**Background**
Lighting crews use round outdoor LED PAR lamps on stages and building fronts. The bare lamp throws a round beam that spills past the stage edge or wall. They need a four-leaf barn door: an attachment with four flaps that trims each side of the beam. It is sold as an accessory for one family of lamps, 2,000 a year.

**Goals**
- Each flap moves on its own, swings at least 180° from closed over the lens, and stays where it is put.
- A flap moves with 2 to 5 N at its tip, and its hold is at least twice its own weight moment.
- The square of flaps turns at least 90° about the beam to line up with the stage, with no more than 25 N of hand force at its edge, and stays there.
- It goes on and comes off the lamp by hand, with no loose parts to drop from a rig.
- For transport it folds into a case pocket of 240 x 240 x 40 mm.

**Constraints**
- Lamp face: four blind M4 holes with 6 mm of usable thread, equally spaced on a 204 mm circle. The bezel is flat from 175 mm diameter out to its 220 mm edge. The lens gasket lies inside the flat and must not be disturbed.
- The lens is 155 mm across, level with the bezel. The beam spreads by up to 20° to each side of its axis, and no fixed part may clip it.
- Mass: 1 kg at most, so that the lamp's tilt lock still holds.
- A flap takes a careless 10 N push at its tip, also against a stop, without staying bent.
- Outdoor use in rain, from -15 to 45 °C.
- Works cost: below 15 euros, complete.

# The design

**What the lamp and the user fix**

1. **The beam sets the opening.** The fixed part will stand about 20 mm in front of the bezel. At 19.5 mm the beam has grown to 155 + 2 × 19.5 × tan 20° = 169 mm. I make the bore 174 mm.

2. **The flap's weight sets the least hold.** A top flap of 114 g has its centre of mass 58 mm from the hinge: 0.114 × 9.81 × 0.058 = 0.065 N m. Twice that is 0.13 N m. The hand force asks for more: 2 to 5 N at about 0.1 m is 0.2 to 0.5 N m, so I aim at the middle of that range.

**Turning the square without loosening the lamp screws**

3. **A separate swivel.** Slots round the lamp screws would be simpler, but 90° of travel at four screws needs four quarter-circles, which together cut the ring through. So a mounting ring stays on the lamp and a collar turns on it.

4. **The collar is a channel open outward**, 17 mm deep in 1 mm steel. Its 186 mm foot turns and its 182 mm lip carries the hinges. The foot lies on four nylon glides, 1 mm clear of the ring, so plating doesn't rub on paint. The glides' sleeves centre it with 0.3 mm of radial play.

5. **Four spring clips hold the foot down.** Clamping it with plain washers would make the turning force depend on the thickness of sheet and plating. Instead each clip has two long arms that press on the foot, while its pad stands 1.5 mm above the bare foot and only stops it from lifting. The sleeves are 2 mm high, so a lifted foot stays centred. I estimate 28 N from all clips. With friction of 0.2 below and 0.25 above, that gives 28 × 0.45 × 0.092 = 1.2 N m, or 13 N at the frame. One top flap open and the opposite one shut unbalance the square by only 0.114 × 9.81 × 0.115 = 0.13 N m.

**Hinges that hold at any angle**

6. **One closed rod is the axle for all four flaps.** It is a square of 5 mm rod, 180 mm between centres, welded to the lip at its four mid-sides so that it can't turn. Separate pins in folded lugs would need eight lugs in line.

7. **The grip comes from a thin spring, not from a tightened strap.** A 1.2 mm strap clamped on the rod is (1.2 / 0.25)³ = 110 times as stiff as a 0.25 mm strip of the same width, so a little wear would change its grip greatly. I put a stainless spring liner round the rod. Its eye is 4.78 mm against about 5.02 mm for the plated rod. Around it goes a steel strap with a 6.1 mm eye, which stays clear of it, clamps its tails and takes the knocks. The hinge runs dry, so there is no grease to stiffen in the cold. The rod is plated, not painted: paint would make up 0.14 mm of the 0.24 mm that the eye is stretched, and a rod worn bare would hold with only 0.36 × 0.10 / 0.24 = 0.15 N m. The plating makes up 0.02 mm, so losing it costs 0.02 / 0.24 = 8% of the grip. Each 0.01 mm in rod or eye still shifts the grip by 4%, so I also match liners to rods. Liners sorted to ±5%, from a group that suits the rod to ±5%, on a rod measured to 0.01 mm, stay within 0.31 to 0.41 N m, or ±14%.

8. **The screw only clamps.** An M4 screw and nut at 2 N m pull straps, tails and flap solid with about 2 / (0.2 × 0.004) = 2,500 N. The user has nothing to adjust, and can't adjust it either. Each flap has two straps 122 mm apart.

**Flaps that fold into 40 mm**

9. **The side flaps fold first.** They are flat and reach 99 mm from the hinge, so they overlap by 18 mm. They taper from 149 to 133 mm to pass between the nuts of the other pair. Beside these nuts their edges lie 72.4 mm from the middle, and the nuts' corners reach in to about 73.4 mm. With a root of 152 mm the edges would lie at 73.5 mm, where a corner could brush them in the last degree of folding.

10. **The top and bottom flaps are creased.** They must lie over the side flaps' screw heads, 4 mm high and 29 mm from the hinge. Flat flaps would slope up over these, and the second, lying on the first, would bring the pack to about 45 mm. A 15° crease 23.5 mm from the hinge lifts the panel 6 mm and lets it lie nearly level. The panel flares to 193 mm, past the side hinges, and reaches 106 mm from its own.

11. **Sheet of 0.8 mm.** The four flaps weigh about 400 g; at 1.2 mm they would add 200 g and break the 1 kg limit. At 0.6 mm they keep only 56% of their bending strength. The price decides for coated mild steel: aluminium would save mass that the limit doesn't ask for.

**Fixing to the lamp**

12. **Captive panel screws.** The 1.5 mm ring has four ears for them. Each screw has a 12.5 mm knurled cap, travels 5 mm into the lamp and can't fall out. Undone, its thread is flush with the ring's back, and its cap still passes 0.9 mm behind the strap screws of the folded side flaps.

**Making 2,000 a year**

- **Flaps:** laser cut and powder coated; the flared ones get one bend. At 4,000 of each kind I avoid large blanking dies. Holes stay clear of the crease, and outer corners are round for hands.
- **Mounting ring:** laser cut, with the holes for clinched parts drilled to size, then powder coated with their seats masked.
- **Collar:** spun on a split mandrel and trimmed on the lathe, which leaves no seam.
- **Frame:** bent from one length on a wire bender. Its ends meet over the lip, where one weld closes them. It is plated together with the collar, in black zinc-nickel 0.01 mm thick.
- **Straps and liners, 16,000 of each, and clips, 8,000:** pierced and cut in small dies, then formed on a multi-slide. These numbers repay the dies. Each liner is then clamped on a gauge rod, turned, and sorted by its grip in steps of 10%.
- **Bought:** M4 × 8 button-head screws and nuts, M3 × 4 clip screws, M3 × 5 self-clinching standoffs, nylon shoulder washers and panel screws.

**Putting it together**

1. Centre the frame on the collar in a jig. TIG weld four 20 mm beads from behind, then plate, and measure the rod on each side to 0.01 mm.
2. Clinch standoffs and panel screws into the ring, and add the glides.
3. Lay the collar on the glides. Slide in the clips from outside and screw them down.
4. Take liners from the group that suits the measured rod. Spring two over each side of the frame, hook a strap over each and pinch it shut.
5. Slide in the flaps, fit the screws and tighten the nuts.
6. Swing each flap several times and measure the force at its tip.

**Check against the brief**

| Target | Verdict |
|---|---|
| Beam not clipped | Met: 169 mm beam in the 174 mm bore, and 173 mm at the front of the rods, which leave 175 mm between them |
| Each flap on its own, swing 180° | Met: each has its own hinge, and swings about 197° at the worst swivel setting, where a thumb screw stands behind the flap |
| 2 to 5 N at the tip | Estimated 3 to 4 N as new, with up to 0.6 N more or less from the flap's weight, to be tested; with matched liners at least 0.31 / 0.106 - 0.6 = 2.3 N and at most 0.41 / 0.099 + 0.6 = 4.7 N, and at least 0.28 / 0.106 - 0.6 = 2.0 N once the plating has worn off |
| Hold twice the weight moment | Estimated 0.31 to 0.41 N m against 0.13, and at least 0.31 × 0.22 / 0.24 = 0.28 once the plating has worn off, to be tested |
| Turns 90° and stays | Met by layout: it turns all the way round with the flaps up to 30° behind the frame; laid further back, a flap can meet a thumb screw. Hold to be tested |
| 25 N to turn | Estimated 13 N, to be tested |
| Fitted by hand, nothing loose | Met: four captive screws |
| Lamp face and gasket | Met: 5 mm into 6 mm of thread; the ring's bore is 178 mm, outside the gasket |
| Folded 240 x 240 x 40 mm | Met: at most 218 x 218 x 31 mm, over the ears at any swivel setting |
| 1 kg | Met: 840 g |
| 10 N push | To be tested: a free hinge slips first; against a stop I expect bending from about 13 N |
| Rain, -15 to 45 °C | To be tested; the rod's plating wears under the liners, and bare steel would rust there: if it wears through, the rod needs a harder-wearing plating |
| Below 15 euros | Not costed; mild steel, laser-cut flaps and small dies serve it, while sorting the liners adds to it; prices of all pieces and the assembly time must be added up before release |

The weakest point is hinge wear, which the nuts can't restore. I keep the hinge that needs no adjusting, on a thin, hard plating. My figures take its friction to be that of paint, worn or not. Before release its friction and wear must be tested, and the liners' eye corrected if the grip comes out differently. Wear beyond the plating would take the loosest flaps below 2 N, so the test must also show how many swings the plating lasts.

design.py (build123d, millimetres) builds the pieces and their assembly, and ends with product, the parts list, where each made piece names the folder of its shop programs.

FILE: design.py
"""Four-leaf barn door for a round LED PAR light."""
from math import acos, asin, cos, degrees, hypot, radians, sqrt

from build123d import *


# Frame. In the pieces' own coordinates z is the beam, and the rod's centre line lies in z = 0.
AXIS_HEIGHT = 174  # of the beam over the lowest flap's tip
ROD_D = 5
FRAME = 180  # between rod centres
FRAME_BEND_R = 6
BUTT_GAP = 0.4  # the rod's ends meet over the collar's lip, where the top bead joins them from behind
# Centred in a jig, the frame is TIG welded to the collar from behind and outside: four beads, 20 long and 2 in the leg,
# in the corner between the rim of the lip and the rod

# Collar
BORE_D, LIP_D = 174, 182
COLLAR_H = 17
COLLAR_T = 1
COLLAR_BEND_R = 1

# Mounting ring
RING_D = 207
RING_FLATS = 204  # across the four flats that key the clips
RING_BORE_D = 178
RING_T = 1.5
LAMP_PCD = 204  # mates with the lamp's bezel, which has four holes M4 x 0.7
EAR_R = 7

# Swivel: the collar's foot turns on and between four nylon glides, and a spring clip over each presses it down
CLIP_PCD, CLIP_W = 192, 12
STANDOFF_D, STANDOFF_L = 4.2, 5  # holds the clip's pad clear of the coated foot, so that only the shoes bear
GLIDE_D, GLIDE_T, GLIDE_BORE, SLEEVE_D, SLEEVE_H, SWIVEL_PLAY = 11, 1, 4.3, 5.4, 2, 0.3
CLIP_T, CLIP_CORNER_R, CLIP_BEND_R, CLIP_HOLE = 0.6, 0.5, 2.5, 3.2
CLIP_INNER = 6  # from the screw to the pad's inner edge
KEY_ROOT, KEY_W, KEY_L, KEY_PLAY = 2, 24, 2, 0.15  # a tab against the ring's flat keeps the clip square within 1.5 degrees
ARM_ROOT, ARM_L, ARM_W, ARM_SWEEP = 7.5, 24, 3, 6  # the two arms follow the foot
SHOE_ANGLE, SHOE_L = 30, 2  # their ends are turned up, so that no cut edge rubs
CLIP_PRELOAD = 6  # degrees that the arms are bent further than they sit: 28 N in all, 1.2 N m to turn

# Flaps. Lengths run from the rod's centre along the sheet.
FLAP_T = 0.8
FLAP_ROOT = 4
ROOT_R, TIP_R = 2.5, 9
SIDE_ROOT_W, SIDE_TIP_W, SIDE_TIP = 149, 133, 99
FLARED_ROOT_W, FLARED_W, SHOULDER, FLARED_TIP = 140, 193, 60, 106
CREASE, CREASE_ANGLE, CREASE_R = 23.5, 15, 1

# Hinges: a strap and its spring liner are bolted tight on both faces of the flap.
# The liner grips the rod; the strap stands just clear of it, clamps its tails and takes knocks.
STRAP_W, STRAP_T = 13, 1.2
STRAP_PITCH = 122
STRAP_HOLE, STRAP_TIP = 12, 18.5
STRAP_EYE = 6.1
STRAP_OPEN = 60  # degrees that the rear leg stands open until the strap is on the rod
NECK_R, NECK_END = 1.2, 7.7
# The liner is as wide as the strap, so only its bright edge shows. Its eye is formed 0.24 under the plated rod:
# at 1000 MPa the two hold a flap with 0.36 N m, and with 0.33 when all the plating has worn off; its weight needs 0.065.
LINER_T, LINER_EYE, LINER_TIP = 0.25, 4.78, 17

# Bought parts and their holes
M4, M4_PITCH, M4_CLEAR = 4, 0.7, 4.5
M3 = 3
# The thumb screws are captive panel screws, drawn undone: a spring inside each cap lifts it to the stop
THUMB_D, THUMB_H, THUMB_CAP_H, THUMB_CORE_D, THUMB_KNURLS = 12.5, 13, 7.5, 7.5, 36
THUMB_NECK_D, THUMB_TRAVEL = 3, 5
FERRULE_D, FERRULE_H, FERRULE_LIP, FERRULE_SHANK_D, FERRULE_HOLE = 9, 6, 1, 6.45, 6.4
NUT_AF, NUT_H = 7, 3.2
BUTTON_D, BUTTON_H, BUTTON_KEY, STRAP_SCREW_L = 7.6, 2.2, 2.5, 8
PAN_D, PAN_H = 5.6, 2.4
CLIP_SCREW_L = 4

# Settings as drawn, in degrees
FLARED_TILT, SIDE_TILT, RING_TURN = 26, 29, -2.8
FLARED_RANGE, SIDE_RANGE = (-79.4, 139.9), (-82.4, 153)  # from the mount to shut, the others as drawn

# Worked out
FOOT_D = CLIP_PCD - SLEEVE_D - 2 * SWIVEL_PLAY
RING_FACE = -ROD_D / 2 - COLLAR_H - GLIDE_T
LINER_FACE = FLAP_T / 2 + LINER_T
LEG_FACE = LINER_FACE + STRAP_T
NECK_CENTRE = LEG_FACE + NECK_R  # the necks of strap and liner share it
CREASE_W = FLARED_ROOT_W + (FLARED_W - FLARED_ROOT_W) * (CREASE - FLAP_ROOT) / (SHOULDER - FLAP_ROOT)
CLIP_SEAT = STANDOFF_L - RING_T
ARM_ANGLE = degrees(asin((CLIP_SEAT - GLIDE_T - COLLAR_T) / ARM_L))
KEY_BEND = (RING_FLATS - CLIP_PCD) / 2 + KEY_PLAY - CLIP_BEND_R
THREAD_END = FERRULE_H - FERRULE_LIP
THUMB_TURN = round(360 * THUMB_TRAVEL / M4_PITCH)
STRAP_PLACES = [(side * STRAP_PITCH / 2, STRAP_HOLE) for side in (-1, 1)]
BOTTOM = (Align.CENTER, Align.CENTER, Align.MIN)
TOP = (Align.CENTER, Align.CENTER, Align.MAX)


def make_frame():
    """One length of rod, whose ends meet in the middle of the top side."""
    half = FRAME / 2
    with BuildPart() as frame:
        with BuildLine():
            FilletPolyline((BUTT_GAP / 2, half), (half, half), (half, -half), (-half, -half), (-half, half),
                           (-BUTT_GAP / 2, half), radius=FRAME_BEND_R)
        with BuildSketch(Plane.YZ.offset(BUTT_GAP / 2)), Locations((half, 0)):
            Circle(ROD_D / 2)
        sweep()
    return frame.part


def make_collar():
    """A channel open outward: the foot turns on the ring, the lip carries the frame."""
    bore, wall = BORE_D / 2, BORE_D / 2 + COLLAR_T
    with BuildPart() as collar:
        with BuildSketch(Plane.XZ) as section:
            Polygon((bore, 0), (FOOT_D / 2, 0), (FOOT_D / 2, COLLAR_T), (wall, COLLAR_T), (wall, COLLAR_H - COLLAR_T),
                    (LIP_D / 2, COLLAR_H - COLLAR_T), (LIP_D / 2, COLLAR_H), (bore, COLLAR_H), align=None)
            fillet(section.vertices().group_by(Axis.X)[1], COLLAR_BEND_R)
            fillet(section.vertices().group_by(Axis.X)[0], COLLAR_BEND_R + COLLAR_T)
        revolve(axis=Axis.Z)
    return collar.part


def ring_outline():
    """The ears are the rounded corners of a square that stand out of the round."""
    square = LAMP_PCD * cos(radians(45)) + 2 * EAR_R
    with BuildSketch() as outline:
        Circle(RING_D / 2)
        Rectangle(RING_FLATS, RING_FLATS, mode=Mode.INTERSECT)
        RectangleRounded(square, square, EAR_R)
    return outline.sketch


def make_mounting_ring():
    with BuildPart() as ring:
        with BuildSketch():
            add(ring_outline())
            Circle(RING_BORE_D / 2, mode=Mode.SUBTRACT)
        extrude(amount=-RING_T)
        with PolarLocations(LAMP_PCD / 2, 4, 45):
            Hole(FERRULE_HOLE / 2)
        with PolarLocations(CLIP_PCD / 2, 4):
            Hole(STANDOFF_D / 2)
    return ring.part


def make_swivel_clip():
    """A leaf spring with two arms, x outward. Its pad laps the collar's foot and stops it from lifting; its tab keys it."""
    arm_edge = ARM_W - CLIP_INNER
    key_bend = Axis((KEY_BEND, 0, -CLIP_BEND_R), (0, 1, 0))
    arm_bend = Axis((0, ARM_ROOT, -CLIP_BEND_R), (1, 0, 0))
    slope = Pos(arm_bend.position) * Rot(X=-ARM_ANGLE) * Pos(-CLIP_INNER, 0, CLIP_BEND_R)
    shoe_bend = Axis((slope * Pos(0, ARM_L, CLIP_T + CLIP_BEND_R)).position, (1, 0, 0))
    with BuildPart() as clip:
        with BuildSketch() as pad:
            Polygon((-CLIP_INNER, 0), (KEY_BEND, 0), (KEY_BEND, KEY_W / 2), (KEY_ROOT, KEY_W / 2), (KEY_ROOT, CLIP_W / 2),
                    (arm_edge, CLIP_W / 2), (arm_edge, ARM_ROOT), (-CLIP_INNER, ARM_ROOT), align=None)
            fillet(pad.vertices().filter_by_position(Axis.X, arm_edge, KEY_ROOT).filter_by(lambda v: v.Y != ARM_ROOT), CLIP_CORNER_R)
        extrude(amount=CLIP_T)
        root = clip.faces().filter_by(Axis.Y).sort_by(Axis.Y)[-2]
        revolve(clip.faces().sort_by(Axis.X)[-1], key_bend, 90)
        extrude(clip.faces().sort_by(Axis.Z)[0], KEY_L)
        revolve(root, arm_bend, -ARM_ANGLE)
        with BuildSketch(slope):
            Polygon((0, 0), (ARM_W, 0), (ARM_W - ARM_SWEEP, ARM_L), (-ARM_SWEEP, ARM_L), align=None)
        extrude(amount=CLIP_T)
        revolve(clip.faces().sort_by(Axis.Y)[-1], shoe_bend, SHOE_ANGLE)
        extrude(clip.faces().sort_by(Axis.Y)[-1], SHOE_L)
        mirror(about=Plane.XZ)
        Hole(CLIP_HOLE / 2)
    return clip.part


def tapered(near, near_w, far, far_w):
    """Corners of a tapered stretch of flap."""
    return (-near_w / 2, near), (near_w / 2, near), (far_w / 2, far), (-far_w / 2, far)


def side_outline():
    with BuildSketch() as outline:
        Polygon(*tapered(FLAP_ROOT, SIDE_ROOT_W, SIDE_TIP, SIDE_TIP_W), align=None)
        fillet(outline.vertices().group_by(Axis.Y)[0], ROOT_R)
        fillet(outline.vertices().group_by(Axis.Y)[-1], TIP_R)
    return outline.sketch


def make_side_flap():
    with BuildPart() as flap:
        extrude(side_outline(), FLAP_T / 2, both=True)
        with Locations(*STRAP_PLACES):
            Hole(M4_CLEAR / 2)
    return flap.part


def make_flared_flap():
    """The crease lifts the panel over the folded side flaps."""
    crease = Axis((0, CREASE, FLAP_T / 2 + CREASE_R), (1, 0, 0))
    with BuildPart() as flap:
        with BuildSketch() as root:
            Polygon(*tapered(FLAP_ROOT, FLARED_ROOT_W, CREASE, CREASE_W), align=None)
            fillet(root.vertices().group_by(Axis.Y)[0], ROOT_R)
        extrude(amount=FLAP_T / 2, both=True)
        with Locations(*STRAP_PLACES):
            Hole(M4_CLEAR / 2)
        revolve(flap.faces().sort_by(Axis.Y)[-1], crease, CREASE_ANGLE)
        with BuildSketch(Pos(crease.position) * Rot(X=CREASE_ANGLE) * Pos(-crease.position)) as panel:
            Polygon(*tapered(CREASE, CREASE_W, SHOULDER, FLARED_W), align=None)
            Polygon(*tapered(SHOULDER, FLARED_W, FLARED_TIP, FLARED_W), align=None)
            fillet(panel.vertices().group_by(Axis.Y)[-1], TIP_R)
        extrude(amount=FLAP_T / 2, both=True)
    return flap.part


def flank(eye_d, t, face):
    """Angle and length of the straight that runs from a loop's eye to its neck; face is the outside of its leg."""
    reach, span = eye_d / 2 + t + NECK_CENTRE - face, hypot(NECK_END, NECK_CENTRE)
    return degrees(acos(NECK_CENTRE / span) - acos(reach / span)), sqrt(span ** 2 - reach ** 2)


def loop(eye_d, t, face, tip, opened=0):
    """A strip from the tip of the front leg, round the eye, to the tip of the rear leg, which may stand open by some degrees."""
    angle, straight = flank(eye_d, t, face)
    eye_r, front = (eye_d + t) / 2, face - t / 2
    with BuildPart() as strip:
        with BuildSketch(Plane.YZ):
            with BuildLine():
                leg = Line((tip, front), (NECK_END, front))
                neck = JernArc(leg @ 1, leg % 1, NECK_CENTRE - front, -angle)
                rise = PolarLine(neck @ 1, straight, direction=neck % 1)
                eye = JernArc(rise @ 1, rise % 1, eye_r, 180 + 2 * angle - opened)
                fall = PolarLine(eye @ 1, straight + radians(opened) * eye_r, direction=eye % 1)
                neck = JernArc(fall @ 1, fall % 1, NECK_CENTRE - front, -angle)
                rear = PolarLine(neck @ 1, tip - NECK_END, direction=neck % 1)
            trace(line_width=t)
        extrude(amount=STRAP_W / 2, both=True)
        hole = rear @ ((STRAP_HOLE - NECK_END) / (tip - NECK_END))
        with Locations((0, STRAP_HOLE, front), Pos(0, hole.X, hole.Y) * Rot(X=-opened)):
            Cylinder(M4_CLEAR / 2, 2 * t, mode=Mode.SUBTRACT)
    return strip.part


def make_strap(opened=0):
    """Hooked over the liner with its rear leg open, then pinched shut."""
    return loop(STRAP_EYE, STRAP_T, LEG_FACE, STRAP_TIP, opened)


def make_strap_liner():
    """The hinge's friction spring: it is sprung over the rod by its tails."""
    return loop(LINER_EYE, LINER_T, LINER_FACE, LINER_TIP)


def cross_recess(top, span, depth):
    with BuildPart() as recess:
        with Locations((0, 0, top)):
            Cone(span / 6, span / 2, depth, align=TOP)
        with BuildSketch():
            Rectangle(span, span / 4)
            Rectangle(span / 4, span)
        extrude(amount=top, mode=Mode.INTERSECT)
    return recess.part


def plain_screw(d, length, head_d, head_h, round_r):
    with BuildPart() as screw:
        Cylinder(head_d / 2, head_h, align=BOTTOM)
        fillet(screw.faces().sort_by(Axis.Z)[-1].edges(), round_r)
        Cylinder(d / 2, length, align=TOP)
        chamfer(screw.faces().sort_by(Axis.Z)[0].edges(), d * 0.12)
    return screw.part


def make_strap_screw():
    with BuildPart() as screw:
        add(plain_screw(M4, STRAP_SCREW_L, BUTTON_D, BUTTON_H, 2))
        with BuildSketch(Plane.XY.offset(BUTTON_H)):
            RegularPolygon(BUTTON_KEY / 2, 6, major_radius=False)
        extrude(amount=-1.3, mode=Mode.SUBTRACT)
    return screw.part


def make_clip_screw():
    with BuildPart() as screw:
        add(plain_screw(M3, CLIP_SCREW_L, PAN_D, PAN_H, 1.3))
        add(cross_recess(PAN_H, 3, 1.7), mode=Mode.SUBTRACT)
    return screw.part


def make_nut():
    with BuildPart() as nut:
        Cylinder(NUT_AF / 2 + 0.6, NUT_H, align=BOTTOM)
        chamfer(nut.edges().filter_by(GeomType.CIRCLE), 0.65)
        with BuildSketch():
            RegularPolygon(NUT_AF / 2, 6, major_radius=False, rotation=30)
            Circle(M4 / 2, mode=Mode.SUBTRACT)
        extrude(amount=NUT_H, mode=Mode.INTERSECT)
    return nut.part


def make_glide():
    with BuildPart() as glide:
        Cylinder(GLIDE_D / 2, GLIDE_T, align=BOTTOM)
        Cylinder(SLEEVE_D / 2, GLIDE_T + SLEEVE_H, align=BOTTOM)
        Hole(GLIDE_BORE / 2)
    return glide.part


def make_standoff():
    with BuildPart() as standoff:
        Cylinder(STANDOFF_D / 2, STANDOFF_L, align=BOTTOM)  # its hexagon head, sunk flush in the ring's back, is left off
        Hole(M3 / 2)
    return standoff.part


def make_ferrule():
    """Clinched in an ear. The screw's neck runs in its lip, which the thread can't pass."""
    with BuildPart() as ferrule:
        Cylinder(FERRULE_D / 2, FERRULE_H, align=BOTTOM)
        Cylinder(FERRULE_SHANK_D / 2, RING_T - 0.2, align=TOP)
        with Locations(Pos(0, 0, -RING_T) * Rot(X=180)):
            CounterBoreHole(THUMB_NECK_D / 2 + 0.1, M4_CLEAR / 2, RING_T + THREAD_END)
    return ferrule.part


def make_thumb_screw():
    """A slot-and-cross screw head, sunk in a knurled cap that slides over the ferrule."""
    with BuildPart() as screw:
        with Locations((0, 0, THUMB_H)):
            Cylinder(THUMB_D / 2, THUMB_CAP_H, align=TOP)
        chamfer(screw.edges().filter_by(GeomType.CIRCLE), 0.5)
        with Locations((0, 0, THUMB_H - 1)), PolarLocations(THUMB_D / 2, THUMB_KNURLS):
            Box(0.5, 0.5, THUMB_CAP_H, rotation=(0, 0, 45), align=TOP, mode=Mode.SUBTRACT)
        with BuildSketch(Plane.XY.offset(THUMB_H)):
            Circle(THUMB_CORE_D / 2 + 0.4)
            Circle(THUMB_CORE_D / 2, mode=Mode.SUBTRACT)
            Rectangle(THUMB_CORE_D + 0.4, 1.2)
        extrude(amount=-1, mode=Mode.SUBTRACT)
        Cylinder(FERRULE_D / 2 + 0.2, FERRULE_H + THUMB_TRAVEL, align=BOTTOM, mode=Mode.SUBTRACT)
        Cylinder(THUMB_NECK_D / 2, FERRULE_H + THUMB_TRAVEL, align=BOTTOM)
        add(cross_recess(THUMB_H, 4.4, 2.4), mode=Mode.SUBTRACT)
        with Locations((0, 0, THREAD_END)):
            Cylinder(M4 / 2, THREAD_END + RING_T, align=TOP)
        chamfer(screw.faces().sort_by(Axis.Z)[0].edges(), 0.4)
    return screw.part


def copies(name, *numbers):
    return [f"{name}-{n}" for n in numbers]


if __name__ == "__main__":
    beam = Pos(0, 0, AXIS_HEIGHT) * Rot(X=90)
    ring = beam * Pos(0, 0, RING_FACE) * Rot(Z=RING_TURN)
    guides = [ring * place for place in PolarLocations(CLIP_PCD / 2, 4)]
    ears = [ring * place for place in PolarLocations(LAMP_PCD / 2, 4, 45, rotate=False)]
    sides = {"top": (0, FLARED_TILT), "bottom": (180, FLARED_TILT), "left": (90, SIDE_TILT), "right": (270, SIDE_TILT)}
    hinges = {name: beam * Rot(Z=turn) * Pos(0, FRAME / 2) * Rot(X=tilt) for name, (turn, tilt) in sides.items()}
    straps = [hinge * Pos(x, 0) for hinge in hinges.values() for x, _ in STRAP_PLACES]
    bolts = [place * Pos(0, STRAP_HOLE) for place in straps]
    flared_flap, side_flap, strap, clip = make_flared_flap(), make_side_flap(), make_strap(), make_swivel_clip()
    liner, strap_screw, nut = make_strap_liner(), make_strap_screw(), make_nut()
    clip_screw, standoff, glide = make_clip_screw(), make_standoff(), make_glide()
    ferrule, thumb_screw = make_ferrule(), make_thumb_screw()

    assembly = Compound(children=[
        ring * make_mounting_ring(),  # Mounting ring-1
        beam * Pos(0, 0, RING_FACE + GLIDE_T) * make_collar(),  # Collar-1
        beam * make_frame(),  # Frame-1
        *[hinges[name] * flared_flap for name in ("top", "bottom")],  # Flared flap
        *[hinges[name] * side_flap for name in ("left", "right")],  # Side flap
        *[place * strap for place in straps],  # Strap
        *[place * liner for place in straps],  # Strap liner
        *[place * Pos(0, 0, -LEG_FACE) * Rot(X=180) * strap_screw for place in bolts],  # Strap screw
        *[place * Pos(0, 0, LEG_FACE) * nut for place in bolts],  # Nut
        *[place * Pos(0, 0, -RING_T) * standoff for place in guides],  # Standoff
        *[place * glide for place in guides],  # Glide
        *[place * Pos(0, 0, CLIP_SEAT) * clip for place in guides],  # Swivel clip
        *[place * Pos(0, 0, CLIP_SEAT + CLIP_T) * clip_screw for place in guides],  # Clip screw
        *[place * ferrule for place in ears],  # Ferrule
        *[place * Rot(Z=130) * thumb_screw for place in ears],  # Thumb screw
    ])

    def way(place, direction):
        """A direction of a placed piece, in the product."""
        return list((place * Pos(direction)).position - place.position)

    flaps = dict(zip(sides, copies("Flared flap", 1, 2) + copies("Side flap", 1, 2)))
    pairs = {name: (2 * k + 1, 2 * k + 2) for k, name in enumerate(sides)}
    ranges = dict(zip(sides, [FLARED_RANGE] * 2 + [SIDE_RANGE] * 2))
    behind = dict(zip(sides, copies("Swivel clip", 2, 4, 3, 1)))
    shut = {"top": ["Flared flap-1", "Side flap-1"], "bottom": ["Flared flap-2", "Side flap-1"],
            "left": ["Strap-5", "Collar-1"], "right": ["Strap-7", "Collar-1"]}
    front, four = [0, -1, 0], (1, 2, 3, 4)
    screws = copies("screw", *four)
    hook_on = Rot(X=flank(STRAP_EYE, STRAP_T, LEG_FACE)[0] - STRAP_OPEN)
    black = "#3e3e40 paint"
    spring_strip = {"material": "stainless spring steel 301", "flexible": True}
    panel_screw = {"bought": "self-clinching captive panel screw M4, spring loaded, knurled cap 12.5, slot and cross, black zinc",
                   "material": "zinc steel", "finish": "blackened steel"}

    product = {
        "name": "Four-leaf barn door",
        "yearly": 2000,
        "pieces": {
            "Mounting ring": {"folder": "mounting_ring", "material": "steel DC01", "finish": black},
            # Collar and frame are plated together after welding, in black zinc-nickel 0.01 thick
            "Collar": {"folder": "collar", "material": "steel DC01", "finish": "blackened steel"},
            "Frame": {"folder": "frame", "material": "mild steel S235", "finish": "blackened steel"},  # bright-drawn rod, S235JRC
            "Flared flap": {"folder": "flared_flap", "material": "steel DC01", "finish": black},
            "Side flap": {"folder": "side_flap", "material": "steel DC01", "finish": black},
            "Strap": {"folder": "strap", "material": "steel DC01", "finish": black, "set": True},
            "Strap liner": {"folder": "strap_liner", "finish": "stainless steel", **spring_strip},
            "Swivel clip": {"folder": "swivel_clip", "finish": "blackened steel", **spring_strip},
            # Screws and nuts are black zinc plated; the nuts are tightened to 2 N m, the clip screws to 0.5
            "Strap screw": {"bought": f"ISO7380 M4x{STRAP_SCREW_L}", "finish": "blackened steel"},
            "Nut": {"bought": "ISO4032 M4", "finish": "blackened steel"},
            "Clip screw": {"bought": f"ISO7045 M3x{CLIP_SCREW_L}", "finish": "blackened steel"},
            "Standoff": {"bought": f"STANDOFF M3x{STANDOFF_L}", "finish": "zinc steel"},
            "Glide": {"bought": "shoulder washer M4, flange 11 x 1, sleeve 5.4 x 2, black nylon", "material": "PA6",
                      "finish": "black plastic", "grams": 0.13},
            "Ferrule": {**panel_screw, "grams": 2.5},
            "Thumb screw": {**panel_screw, "grams": 4.7, "hosted": True,
                            "threads": [{"male": True, "d": M4, "pitch": M4_PITCH, "from": [0, 0, THREAD_END], "to": [0, 0, -RING_T]}]},
        },
        "bodies": {
            "mount": ["Mounting ring-1"],
            "frame": ["Collar-1", "Frame-1"],
            **{name: [flaps[name]] + [copy for piece in ("Strap", "Strap liner", "Strap screw", "Nut")
                                      for copy in copies(piece, *pairs[name])] for name in sides},
            **{name: [f"Thumb screw-{n}"] for n, name in enumerate(screws, 1)},
        },
        "joins": [
            ["Frame-1", "Collar-1", "weld"],  # TIG
            *[[copy, "Mounting ring-1", "press"] for copy in copies("Standoff", *four) + copies("Ferrule", *four)],  # self-clinching
        ],

        "joints": [
            {"name": "swivel", "type": "hinge", "on": "mount", "moves": "frame", "at": list(beam.position), "axis": front,
             "holds_by": ["Swivel clip-1", "Collar-1"]},
            *[{"name": name, "type": "hinge", "on": "frame", "moves": name, "at": list(hinge.position), "axis": way(hinge, (1, 0, 0)),
               "range": ranges[name], "holds_by": [f"Strap liner-{pairs[name][0]}", "Frame-1"]}
              for name, hinge in hinges.items()],
            *[{"name": name, "type": "screw", "on": "mount", "moves": name, "at": list(ear.position), "axis": [0, 1, 0],
               "pitch": M4_PITCH, "range": [0, THUMB_TURN], "hosted": True} for name, ear in zip(screws, ears)],
        ],
        "stops": [{"joint": name, "at": at, "between": pair}
                  for name in sides for at, pair in zip(ranges[name], ([flaps[name], behind[name]], shut[name]))]
                 + [{"joint": name, "at": at, "between": [f"Thumb screw-{n}", f"Ferrule-{n}"]}
                    for n, name in enumerate(screws, 1) for at in (0, THUMB_TURN)],

        "order": [
            {"put": ["Mounting ring-1"]},
            {"put": copies("Standoff", *four), "from": [0, 1, 0], "travel": 10},
            *[{"put": [f"Ferrule-{n}", f"Thumb screw-{n}"], "from": front, "travel": 20} for n in four],
            {"put": copies("Glide", *four), "from": front, "travel": 10},
            {"group": "frame", "steps": [{"put": ["Collar-1"]}, {"put": ["Frame-1"], "from": front, "travel": 20}]},
            {"put": ["@frame"], "from": front, "travel": 30},
            *[{"put": [f"Swivel clip-{n}"], "from": way(place, (1, 0, 0)), "travel": 25} for n, place in enumerate(guides, 1)],
            {"put": copies("Clip screw", *four), "from": front, "travel": 30},
            *[step for name, hinge in hinges.items() for step in (
                {"put": copies("Strap liner", *pairs[name]), "from": front, "travel": 25,
                 "turn": {"at": list(hinge.position), "axis": way(hinge, (1, 0, 0)), "angle": -90 - sides[name][1]}},
                {"put": copies("Strap", *pairs[name]), "from": way(hinge * hook_on, (0, -1, 0)), "travel": 30},
                {"put": [flaps[name]], "from": way(hinge, (0, 1, 0)), "travel": 30},
                {"put": copies("Strap screw", *pairs[name]), "from": way(hinge, (0, 0, -1)), "travel": 15},
                {"put": copies("Nut", *pairs[name]), "from": way(hinge, (0, 0, 1)), "travel": 10})],
        ],
        "show": [
            {"move": dict.fromkeys(screws, THUMB_TURN), "seconds": 0.8},
            {"move": {"top": 45, "bottom": 45, "left": 50, "right": 50}, "seconds": 1.2},
            {"move": {"swivel": 90}, "seconds": 1.4},
            {"move": {"left": 152, "right": 110}, "seconds": 0.9},
            {"move": {"right": 151}, "seconds": 0.4},
            {"move": {"top": 138.5, "bottom": 95}, "seconds": 0.9},
            {"move": {"bottom": 137.5}, "seconds": 0.5},
        ],
        "stands": False,
        "mounted": ["Mounting ring-1"],
        "part_of": "LED PAR stage light",
        "spec": {"grams": 840, "mates": [["Mounting ring-1", f"PCD {LAMP_PCD}"]],
                 "loads": [{"joint": name, "newtons": 10} for name in sides]},
    }
